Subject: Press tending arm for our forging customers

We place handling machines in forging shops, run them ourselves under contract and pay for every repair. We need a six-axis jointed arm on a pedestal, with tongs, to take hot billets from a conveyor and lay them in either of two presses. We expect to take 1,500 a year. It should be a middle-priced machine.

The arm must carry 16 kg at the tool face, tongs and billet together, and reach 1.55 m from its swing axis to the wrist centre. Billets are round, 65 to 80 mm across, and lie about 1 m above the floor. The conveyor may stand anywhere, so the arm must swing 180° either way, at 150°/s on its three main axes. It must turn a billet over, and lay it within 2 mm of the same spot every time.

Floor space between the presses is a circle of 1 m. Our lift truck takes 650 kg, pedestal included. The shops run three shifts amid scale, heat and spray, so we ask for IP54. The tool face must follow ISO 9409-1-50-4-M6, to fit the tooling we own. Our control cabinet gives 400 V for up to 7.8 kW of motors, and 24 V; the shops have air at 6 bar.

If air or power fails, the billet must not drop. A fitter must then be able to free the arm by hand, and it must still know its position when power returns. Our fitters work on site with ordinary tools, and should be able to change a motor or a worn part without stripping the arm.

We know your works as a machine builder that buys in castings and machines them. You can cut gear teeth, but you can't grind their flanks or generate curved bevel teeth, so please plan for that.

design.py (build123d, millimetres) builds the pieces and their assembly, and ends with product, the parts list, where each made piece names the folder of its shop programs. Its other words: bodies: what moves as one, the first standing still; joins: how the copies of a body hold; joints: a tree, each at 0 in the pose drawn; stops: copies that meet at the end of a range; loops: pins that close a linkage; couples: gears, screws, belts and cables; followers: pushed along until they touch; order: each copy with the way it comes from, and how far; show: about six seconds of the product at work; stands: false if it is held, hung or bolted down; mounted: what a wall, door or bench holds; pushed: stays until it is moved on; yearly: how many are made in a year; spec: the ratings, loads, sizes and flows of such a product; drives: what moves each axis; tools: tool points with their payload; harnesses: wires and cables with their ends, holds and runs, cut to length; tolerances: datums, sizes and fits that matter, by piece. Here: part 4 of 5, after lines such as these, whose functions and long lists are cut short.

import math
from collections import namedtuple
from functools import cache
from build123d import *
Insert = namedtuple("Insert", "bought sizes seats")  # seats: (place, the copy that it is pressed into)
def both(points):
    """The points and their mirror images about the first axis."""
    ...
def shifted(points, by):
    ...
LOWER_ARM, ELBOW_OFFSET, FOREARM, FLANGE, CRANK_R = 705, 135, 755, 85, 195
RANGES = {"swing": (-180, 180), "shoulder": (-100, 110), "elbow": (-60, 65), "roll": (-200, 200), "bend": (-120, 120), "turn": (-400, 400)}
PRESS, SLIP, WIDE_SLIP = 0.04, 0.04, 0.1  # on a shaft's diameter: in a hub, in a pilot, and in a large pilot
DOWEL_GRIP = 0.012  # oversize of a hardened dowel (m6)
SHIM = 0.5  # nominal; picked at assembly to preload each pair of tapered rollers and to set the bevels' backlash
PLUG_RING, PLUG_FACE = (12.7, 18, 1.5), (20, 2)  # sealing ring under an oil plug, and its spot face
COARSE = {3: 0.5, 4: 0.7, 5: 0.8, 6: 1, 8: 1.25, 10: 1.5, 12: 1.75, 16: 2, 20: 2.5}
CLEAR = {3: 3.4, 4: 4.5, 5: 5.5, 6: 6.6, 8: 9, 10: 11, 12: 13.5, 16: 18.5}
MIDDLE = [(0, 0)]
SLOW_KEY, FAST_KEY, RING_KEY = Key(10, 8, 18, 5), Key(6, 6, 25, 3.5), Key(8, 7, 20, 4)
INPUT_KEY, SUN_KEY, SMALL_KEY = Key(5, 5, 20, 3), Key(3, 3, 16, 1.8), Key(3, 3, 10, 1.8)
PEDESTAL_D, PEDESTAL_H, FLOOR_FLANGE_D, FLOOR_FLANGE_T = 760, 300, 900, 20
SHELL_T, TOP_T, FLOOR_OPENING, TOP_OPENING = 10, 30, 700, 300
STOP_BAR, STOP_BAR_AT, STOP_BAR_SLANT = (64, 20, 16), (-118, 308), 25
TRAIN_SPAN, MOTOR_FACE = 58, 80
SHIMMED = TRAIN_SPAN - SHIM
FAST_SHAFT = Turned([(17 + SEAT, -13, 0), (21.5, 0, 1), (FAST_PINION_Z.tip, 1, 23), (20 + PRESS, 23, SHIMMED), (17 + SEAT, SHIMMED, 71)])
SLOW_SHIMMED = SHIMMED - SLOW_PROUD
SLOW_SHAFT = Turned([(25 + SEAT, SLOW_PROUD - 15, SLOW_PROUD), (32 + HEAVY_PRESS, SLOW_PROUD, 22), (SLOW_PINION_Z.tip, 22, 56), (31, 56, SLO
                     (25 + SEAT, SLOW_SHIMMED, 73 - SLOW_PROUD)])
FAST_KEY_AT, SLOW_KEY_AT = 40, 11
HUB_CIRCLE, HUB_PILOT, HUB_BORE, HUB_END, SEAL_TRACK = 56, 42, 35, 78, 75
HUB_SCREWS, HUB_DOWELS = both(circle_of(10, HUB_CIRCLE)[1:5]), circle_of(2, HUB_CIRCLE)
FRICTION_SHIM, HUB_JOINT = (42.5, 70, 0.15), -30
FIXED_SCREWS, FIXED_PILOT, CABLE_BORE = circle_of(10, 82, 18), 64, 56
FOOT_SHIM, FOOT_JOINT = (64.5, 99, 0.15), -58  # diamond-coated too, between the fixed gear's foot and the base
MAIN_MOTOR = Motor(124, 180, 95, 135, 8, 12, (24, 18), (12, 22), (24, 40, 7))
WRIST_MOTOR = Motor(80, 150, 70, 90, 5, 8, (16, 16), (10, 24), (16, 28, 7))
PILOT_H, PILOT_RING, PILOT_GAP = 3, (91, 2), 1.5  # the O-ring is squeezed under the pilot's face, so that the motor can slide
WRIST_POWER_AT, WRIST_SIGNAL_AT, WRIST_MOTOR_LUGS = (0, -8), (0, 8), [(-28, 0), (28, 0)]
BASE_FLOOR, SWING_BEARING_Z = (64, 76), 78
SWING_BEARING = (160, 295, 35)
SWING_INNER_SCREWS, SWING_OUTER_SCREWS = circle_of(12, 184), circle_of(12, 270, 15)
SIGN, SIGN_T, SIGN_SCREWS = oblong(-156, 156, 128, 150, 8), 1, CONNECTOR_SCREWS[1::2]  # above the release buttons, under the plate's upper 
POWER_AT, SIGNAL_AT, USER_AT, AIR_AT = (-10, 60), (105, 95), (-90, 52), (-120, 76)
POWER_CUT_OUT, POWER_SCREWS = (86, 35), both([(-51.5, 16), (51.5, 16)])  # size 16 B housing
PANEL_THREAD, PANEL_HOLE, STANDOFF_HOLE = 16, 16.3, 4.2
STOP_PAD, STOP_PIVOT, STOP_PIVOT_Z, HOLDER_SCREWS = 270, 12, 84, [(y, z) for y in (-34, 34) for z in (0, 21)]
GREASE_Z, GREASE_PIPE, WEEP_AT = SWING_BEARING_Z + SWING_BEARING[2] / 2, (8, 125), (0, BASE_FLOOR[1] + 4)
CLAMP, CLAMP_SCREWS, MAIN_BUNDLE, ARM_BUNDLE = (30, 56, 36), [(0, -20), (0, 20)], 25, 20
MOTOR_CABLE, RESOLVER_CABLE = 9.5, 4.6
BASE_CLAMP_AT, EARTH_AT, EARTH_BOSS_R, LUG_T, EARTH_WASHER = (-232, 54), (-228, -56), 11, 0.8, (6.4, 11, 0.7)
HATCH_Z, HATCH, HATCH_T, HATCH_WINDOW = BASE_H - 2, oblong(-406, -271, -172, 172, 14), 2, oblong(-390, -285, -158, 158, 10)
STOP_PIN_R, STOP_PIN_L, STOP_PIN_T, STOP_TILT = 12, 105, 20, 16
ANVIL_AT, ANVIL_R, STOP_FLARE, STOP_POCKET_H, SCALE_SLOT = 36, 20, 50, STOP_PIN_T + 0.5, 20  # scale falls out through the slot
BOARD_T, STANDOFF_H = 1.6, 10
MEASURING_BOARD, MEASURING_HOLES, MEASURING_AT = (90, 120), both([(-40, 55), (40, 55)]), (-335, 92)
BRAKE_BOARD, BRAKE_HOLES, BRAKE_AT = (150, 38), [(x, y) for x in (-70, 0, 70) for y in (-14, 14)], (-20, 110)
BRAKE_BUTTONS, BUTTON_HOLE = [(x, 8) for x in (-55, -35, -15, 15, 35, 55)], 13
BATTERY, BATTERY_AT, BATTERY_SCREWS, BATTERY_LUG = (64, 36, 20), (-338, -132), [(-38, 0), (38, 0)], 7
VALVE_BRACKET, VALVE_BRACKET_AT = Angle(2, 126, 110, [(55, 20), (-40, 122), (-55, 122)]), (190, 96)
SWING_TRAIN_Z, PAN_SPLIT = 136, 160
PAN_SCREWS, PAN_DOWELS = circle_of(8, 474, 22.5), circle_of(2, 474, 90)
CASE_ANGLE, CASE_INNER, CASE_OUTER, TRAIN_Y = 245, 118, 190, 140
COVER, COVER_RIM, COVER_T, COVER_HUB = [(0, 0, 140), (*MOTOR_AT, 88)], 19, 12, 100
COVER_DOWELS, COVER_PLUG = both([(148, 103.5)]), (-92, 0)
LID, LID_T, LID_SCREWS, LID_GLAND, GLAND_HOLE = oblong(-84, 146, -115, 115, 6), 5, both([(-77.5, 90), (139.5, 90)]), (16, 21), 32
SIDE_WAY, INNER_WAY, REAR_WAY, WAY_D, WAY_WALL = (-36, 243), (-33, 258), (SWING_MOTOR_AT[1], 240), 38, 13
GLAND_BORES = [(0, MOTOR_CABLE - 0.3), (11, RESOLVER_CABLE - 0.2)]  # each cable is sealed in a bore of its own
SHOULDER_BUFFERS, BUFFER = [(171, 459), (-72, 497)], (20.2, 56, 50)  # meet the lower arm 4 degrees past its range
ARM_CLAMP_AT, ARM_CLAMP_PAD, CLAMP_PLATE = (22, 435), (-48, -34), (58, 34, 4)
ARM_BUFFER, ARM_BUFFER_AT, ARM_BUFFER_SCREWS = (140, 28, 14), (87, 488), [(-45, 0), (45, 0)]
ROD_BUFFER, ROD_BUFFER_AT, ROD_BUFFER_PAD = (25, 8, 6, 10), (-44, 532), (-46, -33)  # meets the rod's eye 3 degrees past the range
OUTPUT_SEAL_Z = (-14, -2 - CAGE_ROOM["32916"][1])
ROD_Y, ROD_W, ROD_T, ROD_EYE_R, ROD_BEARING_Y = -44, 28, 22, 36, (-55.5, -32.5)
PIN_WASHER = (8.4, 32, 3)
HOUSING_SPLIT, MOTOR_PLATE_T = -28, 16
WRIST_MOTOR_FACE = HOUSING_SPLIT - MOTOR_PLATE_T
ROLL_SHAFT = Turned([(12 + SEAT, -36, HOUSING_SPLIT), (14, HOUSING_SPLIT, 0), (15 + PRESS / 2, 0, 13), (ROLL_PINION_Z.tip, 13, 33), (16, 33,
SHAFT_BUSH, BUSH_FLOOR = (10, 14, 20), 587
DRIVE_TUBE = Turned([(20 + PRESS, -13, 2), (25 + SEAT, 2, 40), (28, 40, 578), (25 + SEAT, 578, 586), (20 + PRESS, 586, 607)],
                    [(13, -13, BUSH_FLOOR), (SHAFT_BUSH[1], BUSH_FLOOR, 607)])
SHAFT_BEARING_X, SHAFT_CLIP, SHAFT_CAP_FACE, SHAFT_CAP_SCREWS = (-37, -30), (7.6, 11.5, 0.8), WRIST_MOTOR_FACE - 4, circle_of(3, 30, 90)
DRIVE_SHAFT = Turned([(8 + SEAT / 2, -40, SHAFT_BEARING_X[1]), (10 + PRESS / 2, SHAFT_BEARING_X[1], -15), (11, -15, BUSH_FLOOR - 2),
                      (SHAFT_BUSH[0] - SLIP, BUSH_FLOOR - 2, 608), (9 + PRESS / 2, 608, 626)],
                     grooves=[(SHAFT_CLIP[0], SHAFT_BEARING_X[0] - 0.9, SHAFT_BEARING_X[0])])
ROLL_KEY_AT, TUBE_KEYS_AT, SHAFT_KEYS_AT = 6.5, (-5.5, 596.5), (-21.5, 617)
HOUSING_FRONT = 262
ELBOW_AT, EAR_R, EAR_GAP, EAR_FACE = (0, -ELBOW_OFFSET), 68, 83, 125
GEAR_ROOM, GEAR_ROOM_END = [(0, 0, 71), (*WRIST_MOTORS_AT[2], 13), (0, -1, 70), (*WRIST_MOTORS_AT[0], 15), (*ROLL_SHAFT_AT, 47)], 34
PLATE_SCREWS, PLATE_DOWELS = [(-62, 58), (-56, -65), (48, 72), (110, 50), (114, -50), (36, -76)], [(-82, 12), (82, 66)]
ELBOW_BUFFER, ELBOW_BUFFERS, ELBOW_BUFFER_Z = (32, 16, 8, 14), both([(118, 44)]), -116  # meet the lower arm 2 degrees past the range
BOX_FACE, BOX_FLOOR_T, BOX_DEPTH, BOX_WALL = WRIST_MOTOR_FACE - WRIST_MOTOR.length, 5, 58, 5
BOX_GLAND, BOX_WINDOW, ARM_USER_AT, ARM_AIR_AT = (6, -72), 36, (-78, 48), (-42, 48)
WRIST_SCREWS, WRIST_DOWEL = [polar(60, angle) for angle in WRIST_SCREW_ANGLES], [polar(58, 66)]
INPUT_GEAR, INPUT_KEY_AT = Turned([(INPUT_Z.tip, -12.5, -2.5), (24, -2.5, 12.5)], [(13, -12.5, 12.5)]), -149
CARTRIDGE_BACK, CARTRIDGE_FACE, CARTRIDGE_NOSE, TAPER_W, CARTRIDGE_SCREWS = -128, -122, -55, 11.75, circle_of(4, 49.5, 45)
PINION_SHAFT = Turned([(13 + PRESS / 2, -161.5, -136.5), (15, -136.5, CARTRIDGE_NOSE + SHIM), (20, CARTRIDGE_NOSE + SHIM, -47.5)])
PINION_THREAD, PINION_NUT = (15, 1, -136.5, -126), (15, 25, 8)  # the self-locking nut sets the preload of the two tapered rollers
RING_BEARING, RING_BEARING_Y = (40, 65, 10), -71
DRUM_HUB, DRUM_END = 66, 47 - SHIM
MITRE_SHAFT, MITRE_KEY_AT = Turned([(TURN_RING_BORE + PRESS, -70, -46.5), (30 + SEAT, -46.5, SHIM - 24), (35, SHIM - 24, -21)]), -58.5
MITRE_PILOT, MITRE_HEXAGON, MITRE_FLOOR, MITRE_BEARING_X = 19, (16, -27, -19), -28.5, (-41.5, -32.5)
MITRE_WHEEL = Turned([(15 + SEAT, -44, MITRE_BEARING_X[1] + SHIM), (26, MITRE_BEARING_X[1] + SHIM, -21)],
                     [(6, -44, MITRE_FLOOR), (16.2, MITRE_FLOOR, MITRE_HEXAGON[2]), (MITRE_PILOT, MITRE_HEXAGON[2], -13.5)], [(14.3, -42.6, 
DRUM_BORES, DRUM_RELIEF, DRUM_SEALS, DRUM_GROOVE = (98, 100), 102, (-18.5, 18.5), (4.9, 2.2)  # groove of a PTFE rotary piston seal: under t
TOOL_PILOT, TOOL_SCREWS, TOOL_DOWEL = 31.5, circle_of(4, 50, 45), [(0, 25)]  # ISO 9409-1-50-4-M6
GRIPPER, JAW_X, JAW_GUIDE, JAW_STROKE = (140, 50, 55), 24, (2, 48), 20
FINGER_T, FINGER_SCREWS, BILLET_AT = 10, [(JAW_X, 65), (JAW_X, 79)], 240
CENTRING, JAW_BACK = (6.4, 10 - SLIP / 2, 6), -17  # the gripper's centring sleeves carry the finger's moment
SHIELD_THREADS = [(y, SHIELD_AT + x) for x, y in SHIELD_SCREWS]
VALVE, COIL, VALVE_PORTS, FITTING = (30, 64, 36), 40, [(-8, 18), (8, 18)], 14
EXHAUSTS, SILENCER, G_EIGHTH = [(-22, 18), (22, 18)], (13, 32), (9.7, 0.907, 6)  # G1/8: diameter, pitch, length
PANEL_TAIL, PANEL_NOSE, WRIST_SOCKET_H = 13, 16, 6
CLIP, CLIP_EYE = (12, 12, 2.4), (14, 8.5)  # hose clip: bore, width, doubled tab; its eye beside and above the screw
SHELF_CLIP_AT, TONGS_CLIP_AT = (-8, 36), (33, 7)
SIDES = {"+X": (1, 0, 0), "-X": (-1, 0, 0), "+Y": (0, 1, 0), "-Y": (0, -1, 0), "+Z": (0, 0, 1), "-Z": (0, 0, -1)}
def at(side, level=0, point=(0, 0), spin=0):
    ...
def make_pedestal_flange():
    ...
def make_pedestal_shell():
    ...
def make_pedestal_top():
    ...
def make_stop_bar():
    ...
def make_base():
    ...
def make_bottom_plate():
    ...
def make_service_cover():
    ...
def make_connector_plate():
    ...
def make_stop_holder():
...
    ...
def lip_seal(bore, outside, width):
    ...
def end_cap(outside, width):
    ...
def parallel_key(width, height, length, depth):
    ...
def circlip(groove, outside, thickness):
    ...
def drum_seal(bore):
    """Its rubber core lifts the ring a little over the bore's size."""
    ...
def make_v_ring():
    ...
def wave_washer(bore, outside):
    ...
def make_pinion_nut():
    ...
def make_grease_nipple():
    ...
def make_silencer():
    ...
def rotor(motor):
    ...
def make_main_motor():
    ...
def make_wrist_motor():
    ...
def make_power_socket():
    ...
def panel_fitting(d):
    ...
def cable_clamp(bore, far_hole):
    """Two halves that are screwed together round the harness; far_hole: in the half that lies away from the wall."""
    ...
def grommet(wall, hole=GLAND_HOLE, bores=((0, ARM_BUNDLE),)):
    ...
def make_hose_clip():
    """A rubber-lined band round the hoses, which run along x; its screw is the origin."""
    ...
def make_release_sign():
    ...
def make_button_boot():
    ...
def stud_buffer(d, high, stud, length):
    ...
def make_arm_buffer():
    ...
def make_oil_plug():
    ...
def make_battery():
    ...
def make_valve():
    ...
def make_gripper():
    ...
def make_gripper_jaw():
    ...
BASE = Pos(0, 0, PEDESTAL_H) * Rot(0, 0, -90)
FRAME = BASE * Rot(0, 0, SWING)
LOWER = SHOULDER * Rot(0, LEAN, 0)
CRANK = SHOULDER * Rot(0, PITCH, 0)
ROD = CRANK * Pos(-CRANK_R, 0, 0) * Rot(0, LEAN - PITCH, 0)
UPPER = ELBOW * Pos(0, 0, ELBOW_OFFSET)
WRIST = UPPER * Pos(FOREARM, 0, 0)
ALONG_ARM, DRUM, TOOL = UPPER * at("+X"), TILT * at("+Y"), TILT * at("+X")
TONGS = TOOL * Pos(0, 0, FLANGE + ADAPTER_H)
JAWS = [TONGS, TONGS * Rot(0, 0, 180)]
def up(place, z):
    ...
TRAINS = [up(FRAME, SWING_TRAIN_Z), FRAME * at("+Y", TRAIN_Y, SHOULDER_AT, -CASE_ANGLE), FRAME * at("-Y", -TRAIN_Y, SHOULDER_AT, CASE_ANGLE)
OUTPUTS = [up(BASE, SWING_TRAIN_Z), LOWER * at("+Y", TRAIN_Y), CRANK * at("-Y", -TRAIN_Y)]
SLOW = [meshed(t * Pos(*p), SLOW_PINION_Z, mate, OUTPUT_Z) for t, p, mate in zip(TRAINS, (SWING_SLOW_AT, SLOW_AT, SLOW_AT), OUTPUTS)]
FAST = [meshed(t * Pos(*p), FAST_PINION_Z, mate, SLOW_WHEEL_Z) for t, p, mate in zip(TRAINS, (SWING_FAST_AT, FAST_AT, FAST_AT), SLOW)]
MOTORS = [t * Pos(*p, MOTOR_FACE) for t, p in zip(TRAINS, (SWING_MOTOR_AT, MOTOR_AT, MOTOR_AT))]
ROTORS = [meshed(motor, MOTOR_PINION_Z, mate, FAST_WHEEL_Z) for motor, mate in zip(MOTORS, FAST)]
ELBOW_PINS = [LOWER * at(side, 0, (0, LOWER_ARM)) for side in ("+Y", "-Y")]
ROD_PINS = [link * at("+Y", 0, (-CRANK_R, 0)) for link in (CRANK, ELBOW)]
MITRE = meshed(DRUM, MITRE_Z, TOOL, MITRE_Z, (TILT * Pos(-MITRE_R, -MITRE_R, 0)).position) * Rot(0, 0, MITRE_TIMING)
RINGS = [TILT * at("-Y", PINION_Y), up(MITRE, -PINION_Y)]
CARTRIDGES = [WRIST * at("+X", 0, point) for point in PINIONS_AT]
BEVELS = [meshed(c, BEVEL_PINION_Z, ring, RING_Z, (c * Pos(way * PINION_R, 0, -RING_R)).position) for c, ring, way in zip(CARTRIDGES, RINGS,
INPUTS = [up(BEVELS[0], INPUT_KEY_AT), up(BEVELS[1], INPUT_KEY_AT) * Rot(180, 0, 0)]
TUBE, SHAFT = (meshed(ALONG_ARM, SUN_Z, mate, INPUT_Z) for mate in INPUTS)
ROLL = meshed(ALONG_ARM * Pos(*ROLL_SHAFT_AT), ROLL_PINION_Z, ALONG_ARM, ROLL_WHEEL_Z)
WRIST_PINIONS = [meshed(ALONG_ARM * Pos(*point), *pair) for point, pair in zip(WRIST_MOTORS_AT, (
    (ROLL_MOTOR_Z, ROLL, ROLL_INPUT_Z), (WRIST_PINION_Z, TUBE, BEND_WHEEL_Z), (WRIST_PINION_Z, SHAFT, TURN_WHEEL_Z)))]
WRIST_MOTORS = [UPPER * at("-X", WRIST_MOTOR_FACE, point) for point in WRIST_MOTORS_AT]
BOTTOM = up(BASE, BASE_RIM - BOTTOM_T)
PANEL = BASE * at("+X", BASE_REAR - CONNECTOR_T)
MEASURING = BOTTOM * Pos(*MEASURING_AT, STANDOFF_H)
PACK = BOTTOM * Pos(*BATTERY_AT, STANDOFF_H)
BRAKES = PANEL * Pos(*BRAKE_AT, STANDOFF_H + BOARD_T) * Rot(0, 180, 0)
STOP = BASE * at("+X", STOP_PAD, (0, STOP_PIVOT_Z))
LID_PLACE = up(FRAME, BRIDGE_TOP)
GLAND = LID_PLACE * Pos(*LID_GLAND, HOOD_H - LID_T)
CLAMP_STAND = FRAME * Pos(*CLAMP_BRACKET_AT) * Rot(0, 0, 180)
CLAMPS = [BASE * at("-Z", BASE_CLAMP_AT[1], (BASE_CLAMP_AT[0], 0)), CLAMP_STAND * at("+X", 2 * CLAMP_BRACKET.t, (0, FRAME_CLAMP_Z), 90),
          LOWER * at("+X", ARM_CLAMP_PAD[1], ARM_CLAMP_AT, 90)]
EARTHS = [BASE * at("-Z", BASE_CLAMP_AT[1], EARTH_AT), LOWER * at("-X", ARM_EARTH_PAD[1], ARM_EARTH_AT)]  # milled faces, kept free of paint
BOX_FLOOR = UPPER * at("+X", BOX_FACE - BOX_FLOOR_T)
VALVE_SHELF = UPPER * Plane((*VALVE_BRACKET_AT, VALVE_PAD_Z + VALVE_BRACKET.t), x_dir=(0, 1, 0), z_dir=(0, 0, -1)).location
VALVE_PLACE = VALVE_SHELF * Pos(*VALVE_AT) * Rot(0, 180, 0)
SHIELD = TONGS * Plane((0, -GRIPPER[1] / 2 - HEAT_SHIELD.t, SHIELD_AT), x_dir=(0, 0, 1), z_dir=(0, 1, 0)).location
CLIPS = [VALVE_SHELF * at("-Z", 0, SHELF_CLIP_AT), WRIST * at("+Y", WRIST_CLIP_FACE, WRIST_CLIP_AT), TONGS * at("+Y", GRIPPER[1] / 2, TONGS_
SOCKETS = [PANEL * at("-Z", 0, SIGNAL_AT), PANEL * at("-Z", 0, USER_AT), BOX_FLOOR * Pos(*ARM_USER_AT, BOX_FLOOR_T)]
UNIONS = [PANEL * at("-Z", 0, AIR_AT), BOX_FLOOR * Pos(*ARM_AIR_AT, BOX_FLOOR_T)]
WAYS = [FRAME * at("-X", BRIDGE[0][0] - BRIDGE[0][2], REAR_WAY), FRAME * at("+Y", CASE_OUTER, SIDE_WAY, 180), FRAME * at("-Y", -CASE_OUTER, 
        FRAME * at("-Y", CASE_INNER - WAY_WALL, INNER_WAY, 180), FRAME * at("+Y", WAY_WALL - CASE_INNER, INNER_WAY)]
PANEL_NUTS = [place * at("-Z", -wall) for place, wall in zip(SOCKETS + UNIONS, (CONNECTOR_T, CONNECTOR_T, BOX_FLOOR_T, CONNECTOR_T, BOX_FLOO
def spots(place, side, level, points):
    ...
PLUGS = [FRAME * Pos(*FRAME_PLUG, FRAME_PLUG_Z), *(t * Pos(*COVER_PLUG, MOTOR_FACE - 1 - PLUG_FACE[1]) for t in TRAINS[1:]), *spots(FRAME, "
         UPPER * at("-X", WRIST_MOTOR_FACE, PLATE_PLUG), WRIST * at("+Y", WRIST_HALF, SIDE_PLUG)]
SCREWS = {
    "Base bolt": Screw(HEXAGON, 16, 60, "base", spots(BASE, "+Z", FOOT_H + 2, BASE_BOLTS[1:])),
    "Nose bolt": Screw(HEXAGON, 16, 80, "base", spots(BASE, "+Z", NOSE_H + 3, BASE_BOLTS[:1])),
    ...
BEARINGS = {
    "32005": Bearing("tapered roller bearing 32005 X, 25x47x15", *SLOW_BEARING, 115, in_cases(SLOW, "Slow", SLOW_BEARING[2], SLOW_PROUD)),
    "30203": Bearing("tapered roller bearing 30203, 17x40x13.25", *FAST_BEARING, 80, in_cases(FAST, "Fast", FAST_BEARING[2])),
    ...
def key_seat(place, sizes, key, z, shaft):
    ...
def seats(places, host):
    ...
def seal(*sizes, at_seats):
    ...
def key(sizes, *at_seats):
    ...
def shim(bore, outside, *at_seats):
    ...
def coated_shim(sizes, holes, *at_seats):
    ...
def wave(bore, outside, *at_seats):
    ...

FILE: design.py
# The gear cases are shut, and filled by measure to leave air for the warm oil: 5.5 l in axis 1, 3.1 l each in axes 2 and 3
SEALS = {
    "Output seal": seal(SEAL_TRACK, 95, 8, at_seats=[(TRAINS[0] * at("-Z", TRAIN_SPAN + 8), "Frame-1"), (up(TRAINS[1], OUTPUT_SEAL_Z[0]), "Seal carrier-1"),
                                                     (up(TRAINS[2], OUTPUT_SEAL_Z[0]), "Bearing carrier-1")]),
    "Pan seal": seal(100, 120, 12, at_seats=[(up(FRAME, 118), "Gear pan-1")]),
    "Elbow seal": seal(30, 42, 7, at_seats=seats([up(pin, EAR_GAP + 1) for pin in ELBOW_PINS], "Arm housing-1")),
    "Forearm seal": seal(90, 110, 12, at_seats=[(UPPER * at("-X", HOUSING_FRONT - 1), "Arm housing-1")]),
    "Tool seal": seal(24, 32, 5, at_seats=[(TOOL * at("-Z", 46), "Tilt housing-1")]),
    **{f"{kind} motor seal": seal(*motor.seal, at_seats=[(place * at("-Z", motor.seal[2] - PILOT_H), f"{kind} motor-{k}") for k, place in enumerate(places, 1)])
       for kind, motor, places in (("Main", MAIN_MOTOR, MOTORS), ("Wrist", WRIST_MOTOR, WRIST_MOTORS))},
}

CAPS = {
    "Hub cap": Insert("sealing end cap VK 100x10", (100, 10), [(up(t, COVER_HUB - 10), f"Gear cover-{k}") for k, t in enumerate(TRAINS[1:], 1)]),
    "Bore cap": Insert("sealing end cap VK 35x8", (HUB_BORE, 8), [(up(OUTPUTS[k], HUB_END - 9), f"Output gear-{k}") for k in (1, 2)]),
    "Elbow cap": Insert("sealing end cap VK 55x8", (55, 8), seats([up(pin, EAR_FACE - 8) for pin in ELBOW_PINS], "Arm housing-1")),
    "Drum cap": Insert("sealing end cap VK 32x5", (32, 5), [(TOOL * at("-Z", -42), "Tilt housing-1")]),
}
KEYS = {
    "Slow key": key(SLOW_KEY, *(key_seat(p, SLOW_SHAFT, SLOW_KEY, SLOW_KEY_AT, f"Slow shaft-{k}") for k, p in enumerate(SLOW, 1))),
    "Fast key": key(FAST_KEY, *(key_seat(p, FAST_SHAFT, FAST_KEY, FAST_KEY_AT, f"Fast shaft-{k}") for k, p in enumerate(FAST, 1))),
    "Ring key": key(RING_KEY, key_seat(MITRE, MITRE_SHAFT, RING_KEY, MITRE_KEY_AT, "Mitre shaft-1")),
    "Input key": key(INPUT_KEY, *(key_seat(p, PINION_SHAFT, INPUT_KEY, INPUT_KEY_AT, f"Bevel pinion-{k}") for k, p in enumerate(BEVELS, 1))),
    "Sun key": key(SUN_KEY, key_seat(TUBE, DRIVE_TUBE, SUN_KEY, TUBE_KEYS_AT[1], "Drive tube-1"), key_seat(SHAFT, DRIVE_SHAFT, SUN_KEY, SHAFT_KEYS_AT[1], "Drive shaft-1")),
    "Small key": key(SMALL_KEY, key_seat(ROLL, ROLL_SHAFT, SMALL_KEY, ROLL_KEY_AT, "Roll shaft-1"),
                     key_seat(TUBE, DRIVE_TUBE, SMALL_KEY, TUBE_KEYS_AT[0], "Drive tube-1"), key_seat(SHAFT, DRIVE_SHAFT, SMALL_KEY, SHAFT_KEYS_AT[0], "Drive shaft-1")),
}
DOWELS = {
    "Case dowel": Insert("ISO2338 8x20", (8, 20), seats(spots(FRAME, "+Z", PAN_SPLIT - 10, PAN_DOWELS) + [
        spot for t in TRAINS[1:] for spot in spots(t, "+Z", TRAIN_SPAN - 10, COVER_DOWELS)], "Frame-1")),
    "Small dowel": Insert("ISO2338 6x16", (6, 16), [*seats(spots(UPPER, "+X", HOUSING_SPLIT - 8, PLATE_DOWELS), "Arm housing-1"),
                                                    *seats(spots(ALONG_ARM, "+Z", 582, WRIST_DOWEL), "Forearm-1"), *seats(spots(TOOL, "+Z", FLANGE - 8, TOOL_DOWEL), "Tool disc-1")]),
}
HARD_DOWELS = {
    "Stop dowel": Insert("hardened dowel pin ISO 8734 12x40", (STOP_PIVOT + DOWEL_GRIP, 40), [(up(STOP, -9), "Stop holder-1")]),
    "Hub dowel": Insert("hardened dowel pin ISO 8734 10x30", (10 + DOWEL_GRIP, 30), [(spot, f"Output gear-{k}") for k in (1, 2) for spot in spots(OUTPUTS[k], "+Z", HUB_JOINT - 15, HUB_DOWELS)]),
}
SLEEVES = {
    "Shaft bush": Insert("sintered bronze bush {}x{}x{}".format(*SHAFT_BUSH), SHAFT_BUSH, [(up(ALONG_ARM, BUSH_FLOOR), "Drive tube-1")]),
    "Standoff": Insert("STANDOFF M3x10", (3, STANDOFF_HOLE, STANDOFF_H), [*seats(spots(BOTTOM, "+Z", 0, shifted(MEASURING_HOLES, MEASURING_AT) + shifted(BATTERY_SCREWS, BATTERY_AT)), "Bottom plate-1"),
                                                                         *seats(spots(PANEL, "+Z", 0, shifted(BRAKE_HOLES, BRAKE_AT)), "Connector plate-1")]),
}
SHIMS = {
    "Slow shim": shim(25, 35, *((up(place, SLOW_SHIMMED), f"Slow shaft-{k}") for k, place in enumerate(SLOW, 1))),
    "Fast shim": shim(17, 24, *((up(place, SHIMMED), f"Fast shaft-{k}") for k, place in enumerate(FAST, 1))),
    "Large shim": shim(80, 100, *((up(OUTPUTS[k], SHIMMED), f"Output gear-{k}") for k in (1, 2)), (up(ALONG_ARM, 248), "Forearm-1")),
    "Pin shim": shim(20, 28, *seats([up(pin, 55) for pin in ELBOW_PINS], "Lower arm-1"), (up(DRUM, 53), "Side cover-1")),
    "Pinion shim": shim(15, 21, *((up(place, CARTRIDGE_NOSE), f"Bevel pinion-{k}") for k, place in enumerate(CARTRIDGES, 1)), (up(TOOL, MITRE_BEARING_X[1]), "Mitre wheel-1")),
    "Mitre shim": Insert(f"precision shim washer 30x36x{SHIM}", (30 + WIDE_SLIP, 36, SHIM), [(up(DRUM, -24), "Mitre shaft-1")]),  # lies inside the bearing's cage
    "Socket shim": shim(10, 16, (up(TOOL, MITRE_FLOOR), "Mitre wheel-1")),
    "Turn shim": shim(40, 50, (up(DRUM, RING_BEARING_Y + RING_BEARING[2]), "Turn ring gear-1")),
    "Friction shim": coated_shim(FRICTION_SHIM, HUB_SCREWS + HUB_DOWELS, *((up(OUTPUTS[k], HUB_JOINT), f"Output gear-{k}") for k in (1, 2))),
    "Foot shim": coated_shim(FOOT_SHIM, FIXED_SCREWS, (up(OUTPUTS[0], FOOT_JOINT), "Fixed gear-1")),
}
WAVES = {
    "Roll wave washer": wave(23, 27.8, (up(ROLL, GEAR_ROOM_END + 8), "Arm housing-1")),
    "Tube wave washer": wave(32, 36.8, (up(ALONG_ARM, 585), "Bearing disc-1")),
}
INSERTS = SEALS | CAPS | KEYS | DOWELS | HARD_DOWELS | SLEEVES | SHIMS | WAVES


def screws(name):
    return [place * screw(*SCREWS[name][:3]) for place in SCREWS[name].places]


def rings(size, ring):
    return [place * ring(*BEARINGS[size][1:4]) for place, *_ in BEARINGS[size].fits]


def pressed(name, shape):
    return [place * shape(*INSERTS[name].sizes) for place, _ in INSERTS[name].seats]


def each(piece, places):
    return [place * piece for place in places]


if __name__ == "__main__":
    assembly = Compound(children=[
        Location() * make_pedestal_flange(),  # Pedestal flange-1
        Pos(0, 0, FLOOR_FLANGE_T) * make_pedestal_shell(),  # Pedestal shell-1
        up(BASE, -TOP_T) * make_pedestal_top(),  # Pedestal top-1
        *each(make_stop_bar(), [BASE * at("+Z", 0, point, way * (90 + STOP_BAR_SLANT)) for point, way in zip(both([STOP_BAR_AT]), (1, -1))]),  # Stop bar
        BASE * make_base(),  # Base-1
        *each(sleeve(17, 30, 3), [up(place, -3) for name in ("Nose bolt", "Base bolt") for place in SCREWS[name].places]),  # Base washer
        BOTTOM * make_bottom_plate(),  # Bottom plate-1
        MEASURING * make_measuring_board(),  # Measuring board-1
        PACK * make_battery(),  # Battery-1
        up(BASE, HATCH_Z) * make_service_cover(),  # Service cover-1
        PANEL * make_connector_plate(),  # Connector plate-1
        up(PANEL, -SIGN_T) * make_release_sign(),  # Release sign-1
        BRAKES * make_brake_board(),  # Brake board-1
        *each(make_button_boot(), spots(PANEL, "+Z", 0, shifted(BRAKE_BUTTONS, BRAKE_AT))),  # Button boot
        PANEL * at("-Z", 0, POWER_AT) * make_power_socket(),  # Power socket-1
        SOCKETS[0] * panel_fitting(12),  # Link socket-1
        *each(panel_fitting(12), SOCKETS[1:]),  # Signal socket
        *each(panel_fitting(14), UNIONS),  # Air union
        *each(nut(PANEL_THREAD, 19, 3), PANEL_NUTS),  # Panel nut
        STOP * make_stop_holder(),  # Stop holder-1
        up(STOP, (STOP_POCKET_H - STOP_PIN_T) / 2) * Rot(0, 0, STOP_TILT) * make_stop_pin(),  # Stop pin-1
        BASE * at("-X", -SWING_BEARING[1] / 2, (0, GREASE_Z)) * make_grease_nipple(),  # Grease nipple-1
        FRAME * make_v_ring(),  # Swing seal-1
        up(BASE, SWING_BEARING_Z) * make_swing_bearing_outer(),  # Swing bearing outer-1
        up(FRAME, SWING_BEARING_Z) * make_swing_bearing_inner(),  # Swing bearing inner-1
        OUTPUTS[0] * make_fixed_gear(),  # Fixed gear-1
        FRAME * make_gear_pan(),  # Gear pan-1
        FRAME * make_frame(),  # Frame-1
        *each(make_gear_cover(), TRAINS[1:]),  # Gear cover
        *each(sleeve(*PLUG_RING), PLUGS),  # Plug ring
        *each(make_oil_plug(), [up(place, PLUG_RING[2]) for place in PLUGS]),  # Oil plug
        *each(make_output_gear(), OUTPUTS[1:]),  # Output gear
        *each(make_slow_shaft(), SLOW),  # Slow shaft
        *each(make_slow_wheel(), SLOW),  # Slow wheel
        *each(make_fast_shaft(), FAST),  # Fast shaft
        *each(make_fast_wheel(), FAST),  # Fast wheel
        *each(make_motor_pinion(), [up(place, -MOTOR_FACE) for place in ROTORS]),  # Motor pinion
        *each(make_main_motor(), MOTORS),  # Main motor
        *each(rotor(MAIN_MOTOR), ROTORS),  # Main rotor
        *each(o_ring(*PILOT_RING), [up(place, -PILOT_H - PILOT_GAP / 2) for place in MOTORS]),  # Pilot seal
        TRAINS[1] * make_seal_carrier(),  # Seal carrier-1
        TRAINS[2] * make_bearing_carrier(),  # Bearing carrier-1
        *each(sleeve(*BUFFER), spots(FRAME, "-Y", CASE_INNER, SHOULDER_BUFFERS)),  # Shoulder buffer
        CLAMP_STAND * make_clamp_bracket(),  # Clamp bracket-1
        *each(cable_clamp(MAIN_BUNDLE, CLEAR[6]), CLAMPS[:2]),  # Main clamp
        LID_PLACE * make_frame_lid(),  # Frame lid-1
        GLAND * grommet(LID_T),  # Lid grommet-1
        *each(grommet(WAY_WALL, WAY_D, GLAND_BORES), [up(way, -WAY_WALL) for way in WAYS]),  # Motor grommet
        LOWER * make_lower_arm(),  # Lower arm-1
        CLAMPS[2] * cable_clamp(ARM_BUNDLE, 6),  # Arm clamp-1
        LOWER * at("-X", ARM_CLAMP_PAD[0], ARM_CLAMP_AT) * make_clamp_plate(),  # Clamp plate-1
        LOWER * at("+X", ARM_BUFFER_AT[0], (0, ARM_BUFFER_AT[1])) * make_arm_buffer(),  # Arm buffer-1
        LOWER * at("-X", ROD_BUFFER_PAD[0], ROD_BUFFER_AT) * stud_buffer(*ROD_BUFFER),  # Rod buffer-1
        *each(make_elbow_pin(), ELBOW_PINS),  # Elbow pin
        CRANK * make_crank(),  # Crank-1
        ROD * make_parallel_rod(),  # Parallel rod-1
        *each(make_rod_pin(), ROD_PINS),  # Rod pin
        *each(sleeve(*PIN_WASHER), [up(pin, ROD_BEARING_Y[1]) for pin in ROD_PINS]),  # Pin washer
        UPPER * make_arm_housing(),  # Arm housing-1
        *each(stud_buffer(*ELBOW_BUFFER), spots(UPPER, "-Z", ELBOW_BUFFER_Z, ELBOW_BUFFERS)),  # Elbow buffer
        UPPER * make_motor_plate(),  # Motor plate-1
        *each(make_wrist_motor(), WRIST_MOTORS),  # Wrist motor
        *each(rotor(WRIST_MOTOR), [place * at("-Z", WRIST_MOTOR_FACE) for place in WRIST_PINIONS]),  # Wrist rotor
        WRIST_PINIONS[0] * make_roll_pinion(),  # Roll pinion-1
        WRIST_PINIONS[1] * make_bend_pinion(),  # Bend pinion-1
        WRIST_PINIONS[2] * make_turn_pinion(),  # Turn pinion-1
        ROLL * make_roll_shaft(),  # Roll shaft-1
        ROLL * make_roll_input_wheel(),  # Roll input wheel-1
        ALONG_ARM * make_roll_wheel(),  # Roll wheel-1
        TUBE * make_bend_wheel(),  # Bend wheel-1
        SHAFT * make_turn_wheel(),  # Turn wheel-1
        TUBE * make_drive_tube(),  # Drive tube-1
        SHAFT * make_drive_shaft(),  # Drive shaft-1
        up(SHAFT, SHAFT_BEARING_X[0] - SHAFT_CLIP[2]) * circlip(*SHAFT_CLIP),  # Shaft circlip-1
        ALONG_ARM * make_shaft_cap(),  # Shaft cap-1
        BOX_FLOOR * make_box_floor(),  # Box floor-1
        BOX_FLOOR * Pos(*BOX_GLAND) * grommet(BOX_FLOOR_T),  # Box grommet-1
        BOX_FLOOR * at("-Z") * make_rear_cover(),  # Rear cover-1
        VALVE_SHELF * make_valve_bracket(),  # Valve bracket-1
        VALVE_PLACE * make_valve(),  # Valve-1
        *each(make_silencer(), spots(VALVE_PLACE, "+X", VALVE[0] / 2, EXHAUSTS)),  # Silencer
        ALONG_ARM * make_forearm(),  # Forearm-1
        ALONG_ARM * make_bearing_disc(),  # Bearing disc-1
        TUBE * make_bend_sun(),  # Bend sun-1
        SHAFT * make_turn_sun(),  # Turn sun-1
        WRIST * make_wrist_housing(),  # Wrist housing-1
        WRIST * at("+Y") * make_side_cover(),  # Side cover-1
        WRIST * at("-Y") * make_bearing_cap(),  # Bearing cap-1
        *each(make_cartridge(), CARTRIDGES),  # Cartridge
        *each(make_bevel_pinion(), BEVELS),  # Bevel pinion
        *each(make_pinion_nut(), [up(place, CARTRIDGE_BACK - PINION_NUT[2]) for place in BEVELS]),  # Pinion nut
        *each(make_input_gear(), INPUTS),  # Input gear
        DRUM * make_tilt_housing(),  # Tilt housing-1
        up(DRUM, DRUM_SEALS[0]) * drum_seal(DRUM_BORES[0]),  # Inner drum seal-1
        up(DRUM, DRUM_SEALS[1]) * drum_seal(DRUM_BORES[1]),  # Outer drum seal-1
        up(DRUM, DRUM_END) * make_bend_shim(),  # Bend shim-1
        RINGS[0] * make_bend_ring_gear(),  # Bend ring gear-1
        RINGS[1] * make_turn_ring_gear(),  # Turn ring gear-1
        MITRE * make_mitre_shaft(),  # Mitre shaft-1
        MITRE * make_mitre_spacer(),  # Mitre spacer-1
        TOOL * make_mitre_wheel(),  # Mitre wheel-1
        TOOL * make_tool_disc(),  # Tool disc-1
        up(TOOL, MITRE_BEARING_X[0] - 1) * circlip(MITRE_WHEEL.grooves[0][0], 19, 1),  # Wheel circlip-1
        up(TOOL, FLANGE) * make_adapter(),  # Adapter-1
        TONGS * make_gripper(),  # Gripper-1
        *each(make_gripper_jaw(), JAWS),  # Gripper jaw
        *each(make_finger(), [jaw * at("-Y", FINGER_T / 2) for jaw in JAWS]),  # Finger
        SHIELD * make_heat_shield(),  # Heat shield-1
        *each(make_hose_clip(), CLIPS),  # Hose clip
        CLIPS[0] * at("-Z", -VALVE_BRACKET.t) * nut(5, 8, 4.7),  # Clip nut-1
        *rings("32005", inner_ring),  # Bearing 32005 inner
        *rings("32005", outer_ring),  # Bearing 32005 outer
        *rings("30203", inner_ring),  # Bearing 30203 inner
        *rings("30203", outer_ring),  # Bearing 30203 outer
        *rings("32916", inner_ring),  # Bearing 32916 inner
        *rings("32916", outer_ring),  # Bearing 32916 outer
        *rings("61820", inner_ring),  # Bearing 61820 inner
        *rings("61820", outer_ring),  # Bearing 61820 outer
        *rings("32006", inner_ring),  # Bearing 32006 inner
        *rings("32006", outer_ring),  # Bearing 32006 outer
        *rings("22205", inner_ring),  # Bearing 22205 inner
        *rings("22205", outer_ring),  # Bearing 22205 outer
        *rings("6001", inner_ring),  # Bearing 6001 inner
        *rings("6001", outer_ring),  # Bearing 6001 outer
        *rings("608", inner_ring),  # Bearing 608 inner
        *rings("608", outer_ring),  # Bearing 608 outer
        *rings("30202", inner_ring),  # Bearing 30202 inner
        *rings("30202", outer_ring),  # Bearing 30202 outer
        *rings("6805", inner_ring),  # Bearing 6805 inner
        *rings("6805", outer_ring),  # Bearing 6805 outer
        *rings("32004", inner_ring),  # Bearing 32004 inner
        *rings("32004", outer_ring),  # Bearing 32004 outer
        *rings("RB4010", inner_ring),  # Bearing RB4010 inner
        *rings("RB4010", outer_ring),  # Bearing RB4010 outer
        *rings("6804", inner_ring),  # Bearing 6804 inner
        *rings("6804", outer_ring),  # Bearing 6804 outer
        *rings("6002", inner_ring),  # Bearing 6002 inner
        *rings("6002", outer_ring),  # Bearing 6002 outer
        *pressed("Output seal", lip_seal),  # Output seal
        *pressed("Pan seal", lip_seal),  # Pan seal
        *pressed("Elbow seal", lip_seal),  # Elbow seal
        *pressed("Forearm seal", lip_seal),  # Forearm seal
        *pressed("Tool seal", lip_seal),  # Tool seal
        *pressed("Main motor seal", lip_seal),  # Main motor seal
        *pressed("Wrist motor seal", lip_seal),  # Wrist motor seal
        *pressed("Hub cap", end_cap),  # Hub cap
        *pressed("Bore cap", end_cap),  # Bore cap
        *pressed("Elbow cap", end_cap),  # Elbow cap
        *pressed("Drum cap", end_cap),  # Drum cap
        *pressed("Slow key", parallel_key),  # Slow key
        *pressed("Fast key", parallel_key),  # Fast key
        *pressed("Ring key", parallel_key),  # Ring key
        *pressed("Input key", parallel_key),  # Input key
        *pressed("Sun key", parallel_key),  # Sun key
        *pressed("Small key", parallel_key),  # Small key
        *pressed("Case dowel", dowel),  # Case dowel
        *pressed("Stop dowel", dowel),  # Stop dowel
        *pressed("Hub dowel", dowel),  # Hub dowel
        *pressed("Small dowel", dowel),  # Small dowel
        *pressed("Shaft bush", sleeve),  # Shaft bush
        *pressed("Standoff", sleeve),  # Standoff
        *pressed("Slow shim", sleeve),  # Slow shim
        *pressed("Fast shim", sleeve),  # Fast shim
        *pressed("Large shim", sleeve),  # Large shim
        *pressed("Pin shim", sleeve),  # Pin shim
        *pressed("Pinion shim", sleeve),  # Pinion shim
        *pressed("Mitre shim", sleeve),  # Mitre shim
        *pressed("Socket shim", sleeve),  # Socket shim
        *pressed("Turn shim", sleeve),  # Turn shim
        *pressed("Friction shim", friction_shim),  # Friction shim
        *pressed("Foot shim", friction_shim),  # Foot shim
        *pressed("Roll wave washer", wave_washer),  # Roll wave washer
        *pressed("Tube wave washer", wave_washer),  # Tube wave washer

        *each(sleeve(*CENTRING), [spot for jaw in JAWS for spot in spots(jaw, "+Y", -(FINGER_T + CENTRING[2]) / 2, FINGER_SCREWS)]),  # Centring sleeve
        *each(sleeve(*EARTH_WASHER), [up(place, LUG_T) for place in EARTHS]),  # Earth washer
        *screws("Earth screw"),  # Earth screw
        *screws("Arm earth screw"),  # Arm earth screw
        *screws("Hatch screw"),  # Hatch screw
        *screws("Stop screw"),  # Stop screw
        *screws("Base bolt"),  # Base bolt
        *screws("Nose bolt"),  # Nose bolt
        *screws("Stop bar screw"),  # Stop bar screw
        *screws("Outer ring screw"),  # Outer ring screw
        *screws("Fixed gear screw"),  # Fixed gear screw
        *screws("Bottom screw"),  # Bottom screw
        *screws("Panel screw"),  # Panel screw
        *screws("Socket screw"),  # Socket screw
        *screws("Battery screw"),  # Battery screw
        *screws("Board screw"),  # Board screw
        *screws("Stop holder screw"),  # Stop holder screw
        *screws("Inner ring screw"),  # Inner ring screw
        *screws("Pan screw"),  # Pan screw
        *screws("Cover screw"),  # Cover screw
        *screws("Main motor screw"),  # Main motor screw
        *screws("Lid screw"),  # Lid screw
        *screws("Clamp bracket screw"),  # Clamp bracket screw
        *screws("Base clamp screw"),  # Base clamp screw
        *screws("Frame clamp screw"),  # Frame clamp screw
        *screws("Arm clamp screw"),  # Arm clamp screw
        *screws("Arm buffer screw"),  # Arm buffer screw
        *screws("Arm hub screw"),  # Arm hub screw
        *screws("Crank hub screw"),  # Crank hub screw
        *screws("Elbow screw"),  # Elbow screw
        *screws("Crank pin screw"),  # Crank pin screw
        *screws("Tail pin screw"),  # Tail pin screw
        *screws("Motor plate screw"),  # Motor plate screw
        *screws("Shaft cap screw"),  # Shaft cap screw
        *screws("Wrist motor screw"),  # Wrist motor screw
        *screws("Box floor screw"),  # Box floor screw
        *screws("Rear cover screw"),  # Rear cover screw
        *screws("Valve bracket screw"),  # Valve bracket screw
        *screws("Valve screw"),  # Valve screw
        *screws("Roll wheel screw"),  # Roll wheel screw
        *screws("Wrist screw"),  # Wrist screw
        *screws("Cartridge screw"),  # Cartridge screw
        *screws("Side cover screw"),  # Side cover screw
        *screws("Bearing cap screw"),  # Bearing cap screw
        *screws("Ring gear screw"),  # Ring gear screw
        *screws("Draw screw"),  # Draw screw
        *screws("Adapter screw"),  # Adapter screw
        *screws("Gripper screw"),  # Gripper screw
        *screws("Shield screw"),  # Shield screw
        *screws("Shelf clip screw"),  # Shelf clip screw
        *screws("Wrist clip screw"),  # Wrist clip screw
        *screws("Tongs clip screw"),  # Tongs clip screw
        *screws("Left finger screw"),  # Left finger screw
        *screws("Right finger screw"),  # Right finger screw
    ])


# ======== The product

def point(place, *xyz):
    return [round(v, 4) for v in (place * Pos(*xyz or (0, 0, 0))).position]


def toward(place, side="+Z", length=1):
    return [round(v, 6) for v in ((place * Pos(SIDES[side])).position - place.position) * length]


def copies(name, first=1, last=None):
    """Copies first to last; all of them for a screw or a pressed-in part."""
    last = last or len(SCREWS[name].places if name in SCREWS else INSERTS[name].seats)
    return [f"{name}-{k}" for k in range(first, last + 1)]


def one(*names):
    return [f"{name}-1" for name in names]


ORANGE, BLUE, GREY = "#e2571e paint", "#14286e paint", "#6f7a84 paint"
S235, S355, SHEET = "mild steel S235", "structural steel S355", "steel DC01"
GEAR_STEEL, ALLOY_STEEL, C45 = "case-hardening steel 16MnCr5", "alloy steel 42CrMo4", "steel C45"
DUCTILE, IRON, CAST_ALUMINIUM, ALUMINIUM = "ductile iron", "cast iron", "aluminium A356", "aluminium 6061-T6"
MADE = [
    (S235, BLUE, ["Pedestal flange", "Pedestal shell", "Pedestal top"]),
    (S235, "blackened steel", ["Stop bar", "Clamp plate"]),
    (S355, "blackened steel", ["Stop pin"]),
    (C45, GREY, ["Stop holder"]),
    (S235, GREY, ["Valve bracket"]),
    (S235, "zinc steel", ["Clamp bracket"]),
    (SHEET, "zinc steel", ["Bottom plate", "Connector plate"]),
    (SHEET, ORANGE, ["Service cover"]),
    ("FR4", "green plastic", ["Measuring board", "Brake board"]),
    (DUCTILE, ORANGE, ["Base", "Gear pan", "Frame", "Lower arm", "Crank", "Parallel rod", "Forearm", "Tilt housing"]),
    (IRON, ORANGE, ["Gear cover"]),
    (CAST_ALUMINIUM, ORANGE, ["Frame lid", "Arm housing", "Rear cover", "Wrist housing"]),
    (ALUMINIUM, ORANGE, ["Motor plate", "Shaft cap", "Box floor", "Side cover", "Bearing cap"]),
    (ALUMINIUM, "aluminium", ["Bearing disc"]),
    (ALUMINIUM, "black anodised aluminium", ["Adapter"]),
    (ALLOY_STEEL, "steel", ["Drive tube", "Drive shaft", "Rod pin", "Elbow pin"]),
    (ALLOY_STEEL, "nickel", ["Tool disc"]),
    (GEAR_STEEL, "steel", ["Slow shaft", "Slow wheel", "Fast shaft", "Fast wheel", "Motor pinion", "Roll pinion", "Bend pinion", "Turn pinion", "Roll shaft",
                           "Roll input wheel", "Roll wheel", "Bend wheel", "Turn wheel", "Bend sun", "Turn sun", "Input gear", "Bevel pinion", "Bend ring gear",
                           "Turn ring gear", "Mitre shaft", "Mitre wheel", "Fixed gear", "Output gear"]),
    (C45, "steel", ["Seal carrier", "Bearing carrier", "Cartridge", "Mitre spacer"]),
    ("spring steel", "steel", ["Bend shim"]),
    ("stainless steel 316", "blackened steel", ["Finger"]),
    ("stainless steel 304", "stainless steel", ["Heat shield"]),
]


def thread(d, start, end, points=MIDDLE, male=False, pitch=None, side="+Z"):
    return [{"male": male, "d": d, "pitch": pitch or COARSE[d], "from": point(at(side, start, p)), "to": point(at(side, end, p))} for p in points]


def bought(name, finish, material, grams=None, threads=None):
    return {"bought": name, "finish": finish, "material": material} | ({"grams": grams} if grams else {}) | ({"threads": threads} if threads else {})


MAIN_SERVO = "AC servo motor 400 V 2 kW, 8 N m at 2400 rpm, 19 N m peak, 3300 rpm at most, IP65, with oil-tight flange, resolver, PTC and 24 V spring brake"
WRIST_SERVO = "AC servo motor 400 V 0.6 kW, 1.7 N m, 5 N m peak, 3500 rpm, IP65, with oil-tight flange, resolver, PTC and 24 V spring brake"
CROSSED_ROLLERS = "sealed crossed roller bearing RU228UU, 160x295x35, its outer ring's mounting holes and grease port tapped to order"
PARALLEL_GRIPPER = "pneumatic gripper cylinder with two parallel jaws for long fingers, 20 mm a jaw, 700 N at 6 bar, 100 N m a jaw, with grip-keeping spring, elbow fittings and jaw sensors"
BOUGHT = {
    "Main motor": bought(MAIN_SERVO, ORANGE, "aluminium", 7000),
    "Main rotor": bought(MAIN_SERVO, "steel", "steel", 2400),
    "Wrist motor": bought(WRIST_SERVO, ORANGE, "aluminium", 2400, thread(5, WRIST_MOTOR.length, WRIST_MOTOR.length - 10, WRIST_MOTOR_LUGS)),
    "Wrist rotor": bought(WRIST_SERVO, "steel", "steel", 700),
    "Swing bearing inner": bought(CROSSED_ROLLERS, "steel", "steel", 4700),
    "Swing bearing outer": bought(CROSSED_ROLLERS, "steel", "steel", 6700, thread(10, 0, SWING_BEARING[2], SWING_OUTER_SCREWS)
                                  + thread(6, -SWING_BEARING[1] / 2, 8 - SWING_BEARING[1] / 2, [(0, SWING_BEARING[2] / 2)], side="-X")),
    "Gripper": bought(PARALLEL_GRIPPER, "#2a2c30 paint", "aluminium", 950, thread(5, -GRIPPER[1] / 2, 10 - GRIPPER[1] / 2, SHIELD_THREADS, side="+Y")
                      + thread(5, GRIPPER[1] / 2, GRIPPER[1] / 2 - 10, [TONGS_CLIP_AT], side="+Y")),
    "Gripper jaw": bought(PARALLEL_GRIPPER, "steel", "steel", 130, thread(6, -(FINGER_T + CENTRING[2]) / 2, JAW_BACK, FINGER_SCREWS, side="+Y")),
    "Centring sleeve": bought("centring sleeve 10x6 for M6", "steel", "steel"),
    # At rest the valve shuts the tongs, and its check valve keeps their air if the supply fails
    "Valve": bought("5/2 solenoid valve 24 V 2 W with spring return, inlet check valve, push-in fittings and M12 socket", "#1c2233 plastic", "aluminium", 220,
                    thread(G_EIGHTH[0], VALVE[0] / 2, VALVE[0] / 2 - 8, EXHAUSTS, pitch=G_EIGHTH[1], side="+X")),
    "Silencer": bought("porous exhaust silencer G1/8", "white plastic", "PE", 3, thread(G_EIGHTH[0], 0, -G_EIGHTH[2], male=True, pitch=G_EIGHTH[1])),
    "Battery": bought("lithium backup battery pack 7.2 V with protection and leads", "black plastic", "ABS", 70),
    "Power socket": bought("heavy-duty bulkhead socket size 16 B, 32 poles and leading earth, 500 V 16 A", "grey paint", "aluminium", 250, thread(4, 0, 7, POWER_SCREWS)),
    # The serial link has another coding than the user lines beside it, so that their plugs can't be swapped
    "Link socket": bought("M12 panel socket, 4 poles, B-coded, M16x1.5, with a header at its back", "nickel", "brass", 20, thread(PANEL_THREAD, 0, -PANEL_TAIL, male=True, pitch=1.5)),
    "Signal socket": bought("M12 panel socket, 8 poles, M16x1.5, with a header at its back", "nickel", "brass", 20, thread(PANEL_THREAD, 0, -PANEL_TAIL, male=True, pitch=1.5)),
    "Air union": bought("push-in bulkhead union for 8 mm hose, M16x1.5", "nickel", "brass", 25, thread(PANEL_THREAD, 0, -PANEL_TAIL, male=True, pitch=1.5)),
    "Panel nut": bought("lock nut M16x1.5", "nickel", "brass", 3, thread(PANEL_THREAD, 0, 3, pitch=1.5)),
    "Main clamp": bought(f"split cable clamp DIN 3015 for {MAIN_BUNDLE} mm", "black plastic", "PA6", 45),
    "Arm clamp": bought(f"split cable clamp DIN 3015 for {ARM_BUNDLE} mm with threaded inserts in its far half", "black plastic", "PA6", 60, thread(6, CLAMP[2] / 2, CLAMP[2], CLAMP_SCREWS)),
    "Hose clip": bought(f"rubber-lined hose clip DIN 3016 for {CLIP[0]} mm", "zinc steel", "steel", 8),
    "Clip nut": {"bought": "ISO4032 M5"},
    "Lid grommet": bought(f"split cable grommet {GLAND_HOLE}x{ARM_BUNDLE}, 5 mm wall", "black rubber", "rubber NBR"),
    "Box grommet": bought(f"split cable grommet {GLAND_HOLE}x{ARM_BUNDLE}, 5 mm wall", "black rubber", "rubber NBR"),
    "Motor grommet": bought(f"split sealing grommet {WAY_D} for two cables of {MOTOR_CABLE} and {RESOLVER_CABLE} mm, {WAY_WALL} mm wall", "black rubber", "rubber NBR"),
    "Button boot": bought(f"snap-in sealing boot for a push button, {BUTTON_HOLE} mm hole", "black rubber", "rubber NBR"),
    "Release sign": bought("stainless steel sign, engraved: Arm drops! Sling it at the wrist before you release axis 2 or 3", "stainless steel", "stainless steel 304"),
    "Shoulder buffer": bought("polyurethane buffer sleeve 56x50 on a 40 mm steel tube for M20", "black rubber", "TPU", 430),  # the screw clamps the tube to the frame
    "Rod buffer": bought("polyurethane buffer 25x8 with M6 stud", ORANGE, "TPU", 12, thread(6, 0, -ROD_BUFFER[3], male=True)),
    "Elbow buffer": bought("polyurethane buffer 32x16 with M8 stud", "black rubber", "TPU", 30, thread(8, 0, -ELBOW_BUFFER[3], male=True)),
    "Arm buffer": bought("polyurethane buffer rail 140x28x14 with steel inlay", "#a8824a rubber", "TPU", 90),
    "Oil plug": bought("screw plug DIN 908 M12x1.5", "blackened steel", "steel", 12, thread(12, 0, -12, male=True, pitch=1.5)),
    "Plug ring": bought("bonded sealing washer {}x{}x{}, steel with an FKM lip".format(*PLUG_RING), "zinc steel", "steel"),
    "Pilot seal": bought("ORING {}x{}".format(*PILOT_RING), "black rubber", "rubber FKM"),
    "Grease nipple": bought("grease nipple DIN 71412 on a 125 mm extension, M6", "zinc steel", "steel", 45, thread(6, 0, -6, male=True)),
    "Pin washer": bought("hardened end washer 8.4x32x3", "zinc steel", "steel"),
    "Earth washer": bought("serrated lock washer DIN 6798 A 6.4", "zinc steel", "steel"),
    "Wheel circlip": bought("retaining clip DIN 471 15x1", "blackened steel", "spring steel") | {"flexible": True},
    "Shaft circlip": bought("retaining clip DIN 471 8x0.8", "blackened steel", "spring steel") | {"flexible": True},
    "Base washer": {"bought": "ISO7089 M16"},
    "Pinion nut": bought("self-locking shaft nut KMK 2, M15x1", "steel", "steel", 18, thread(PINION_NUT[0], 0, PINION_NUT[2], pitch=PINION_THREAD[1])),
    "Swing seal": bought("V-ring seal VL-500", "black rubber", "rubber NBR"),
    **{f"{which} drum seal": bought(f"rotary piston seal for a {bore} mm bore, PTFE ring on an FKM core", "black rubber", "rubber FKM") for which, bore in zip(("Inner", "Outer"), DRUM_BORES)},
    **{name: bought(insert.bought, "blackened steel", "spring steel") | {"flexible": True} for name, insert in WAVES.items()},
    **{name: {"bought": f"{s.standard} M{s.d}x{s.length}"} for name, s in SCREWS.items()},
    **{f"Bearing {size} {ring}": bought(b.bought, "steel", "steel", round(b.grams * share)) for size, b in BEARINGS.items() for ring, share in (("inner", 0.25), ("outer", 0.75))},
    **{name: bought(insert.bought, "black rubber", "rubber FKM") for name, insert in SEALS.items()},
    **{name: bought(insert.bought, ORANGE, "rubber NBR") for name, insert in CAPS.items()},  # rubber over a steel cup
    **{name: bought(insert.bought, "steel", "steel") for name, insert in (KEYS | HARD_DOWELS | SHIMS).items()},
    **{name: {"bought": insert.bought} for name, insert in (DOWELS | SLEEVES).items()},
    "Shaft bush": bought(SLEEVES["Shaft bush"].bought, "bronze", "sintered bronze"),
}

MAIN_AXES = ("swing", "shoulder", "elbow")
BODIES = {
    "base": one("Pedestal flange", "Base", "Bottom plate", "Connector plate", "Fixed gear", "Swing bearing outer", "Stop holder"),
    "stop pin": ["Stop pin-1"],
    "frame": [*one("Frame", "Gear pan", "Swing bearing inner", "Swing seal", "Seal carrier", "Bearing carrier", "Clamp bracket", "Frame lid", "Lid grommet"), "Main clamp-2",
              *copies("Gear cover", 1, 2), *copies("Oil plug", 1, 5), *copies("Plug ring", 1, 5), *copies("Main motor", 1, 3), *copies("Pilot seal", 1, 3),
              *copies("Motor grommet", 1, 5), *copies("Shoulder buffer", 1, 2)],
    "lower arm": [*one("Lower arm", "Output gear", "Arm clamp", "Clamp plate", "Arm buffer", "Rod buffer"), *copies("Elbow pin", 1, 2), "Earth washer-2"],
    "crank": ["Crank-1", "Output gear-2", "Rod pin-1", "Pin washer-1"],
    "rod": ["Parallel rod-1"],
    "upper arm": [*one("Arm housing", "Motor plate", "Shaft cap", "Box floor", "Box grommet", "Rear cover", "Valve bracket", "Valve"), *copies("Wrist motor", 1, 3),
                  "Rod pin-2", "Pin washer-2", "Signal socket-2", "Air union-2", "Panel nut-3", "Panel nut-5", "Oil plug-6", "Plug ring-6", "Hose clip-1", "Clip nut-1",
                  *copies("Silencer", 1, 2), *copies("Elbow buffer", 1, 2)],
    "forearm": [*one("Forearm", "Roll wheel", "Bearing disc", "Wrist housing", "Side cover", "Bearing cap"), *copies("Cartridge", 1, 2), "Oil plug-7", "Plug ring-7", "Hose clip-2"],
    "tilt": one("Tilt housing", "Bend shim", "Bend ring gear", "Inner drum seal", "Outer drum seal"),
    "tool": [*one("Tool disc", "Mitre wheel", "Wheel circlip", "Adapter", "Gripper", "Heat shield"), "Hose clip-3"],
    "left jaw": ["Gripper jaw-1", "Finger-1", *copies("Centring sleeve", 1, 2)],
    "right jaw": ["Gripper jaw-2", "Finger-2", *copies("Centring sleeve", 3, 4)],
    **{f"{axis} {shaft}": [f"{name}-{k}" for name in names] for k, axis in enumerate(MAIN_AXES, 1) for shaft, names in (
        ("slow shaft", ("Slow shaft", "Slow wheel")), ("fast shaft", ("Fast shaft", "Fast wheel")), ("rotor", ("Main rotor", "Motor pinion")))},
    "roll shaft": one("Roll shaft", "Roll input wheel"),
    "roll rotor": ["Wrist rotor-1", "Roll pinion-1"],
    "bend pinion": one("Bevel pinion", "Pinion nut", "Input gear"),
    "bend sun": ["Bend sun-1"],
    "drive tube": one("Drive tube", "Bend wheel"),
    "bend rotor": ["Wrist rotor-2", "Bend pinion-1"],
    "mitre shaft": one("Mitre shaft", "Mitre spacer"),
    "turn ring": ["Turn ring gear-1"],
    "turn pinion": ["Bevel pinion-2", "Pinion nut-2", "Input gear-2"],
    "turn sun": ["Turn sun-1"],
    "drive shaft": one("Drive shaft", "Turn wheel", "Shaft circlip"),
    "turn rotor": ["Wrist rotor-3", "Turn pinion-1"],
}
# Bearing rings, seals, caps, keys, dowels and shims move with the piece that they sit on
PRESSED = [(f"{name}-{k}", host) for name, insert in INSERTS.items() for k, (_, host) in enumerate(insert.seats, 1)]
PRESSED += [(f"Bearing {size} {ring}-{k}", host) for size, b in BEARINGS.items() for k, (_, *hosts) in enumerate(b.fits, 1) for ring, host in zip(("inner", "outer"), hosts)]
for body, members in BODIES.items():
    members += [copy for copy, host in PRESSED if host in members]
    members += [copy for name, s in SCREWS.items() if s.body == body for copy in copies(name)]

JOINS = [
    # MAG fillet welds all round
    ["Pedestal shell-1", "Pedestal flange-1", "weld"], ["Pedestal top-1", "Pedestal shell-1", "weld"],
    # Outer rings (H7), keys, seals, the bush and the clinch standoffs are drawn size on size; shoulders trap the rings
    *([copy, host, "glue" if host == "Parallel rod-1" else "press"] for copy, host in PRESSED if copy.split("-")[0] not in SHIMS | WAVES),
    *([f"{hub}-{k}", f"{shaft}-{k}", "press"] for hub, shaft in (("Slow wheel", "Slow shaft"), ("Fast wheel", "Fast shaft")) for k in (1, 2, 3)),
    # Retaining compound holds the pinions in; their flats drive
    *([f"Motor pinion-{k}", f"Main rotor-{k}", "glue"] for k in (1, 2, 3)),
    *([f"{axis} pinion-1", f"Wrist rotor-{k}", "glue"] for k, axis in enumerate(("Roll", "Bend", "Turn"), 1)),
    *([f"Input gear-{k}", f"Bevel pinion-{k}", "press"] for k in (1, 2)),
    *([*one(a, b), "press"] for a, b in (("Seal carrier", "Frame"), ("Bearing carrier", "Frame"), ("Rod pin", "Crank"), ("Roll input wheel", "Roll shaft"), ("Bend wheel", "Drive tube"),
                                         ("Bearing disc", "Forearm"), ("Turn wheel", "Drive shaft"), ("Mitre wheel", "Tool disc"), ("Swing seal", "Frame"))),
    ["Rod pin-2", "Arm housing-1", "press"],
    # The elbow pins have a transition fit (H7/k5), and their screws hold them
    *([pin, "Lower arm-1", "press"] for pin in copies("Elbow pin", 1, 2)),
]


def hinge(name, on, place, side="+Z", moves=None, stands_at=None):
    joint = {"name": name, "type": "hinge", "on": on, "moves": moves or name, "at": point(place), "axis": toward(place, side)}
    braked = {axis: 0 for axis in RANGES if axis != name}  # in work the axes move together
    return joint if stands_at is None else joint | {"range": [end - stands_at for end in RANGES[name]], "after": braked}
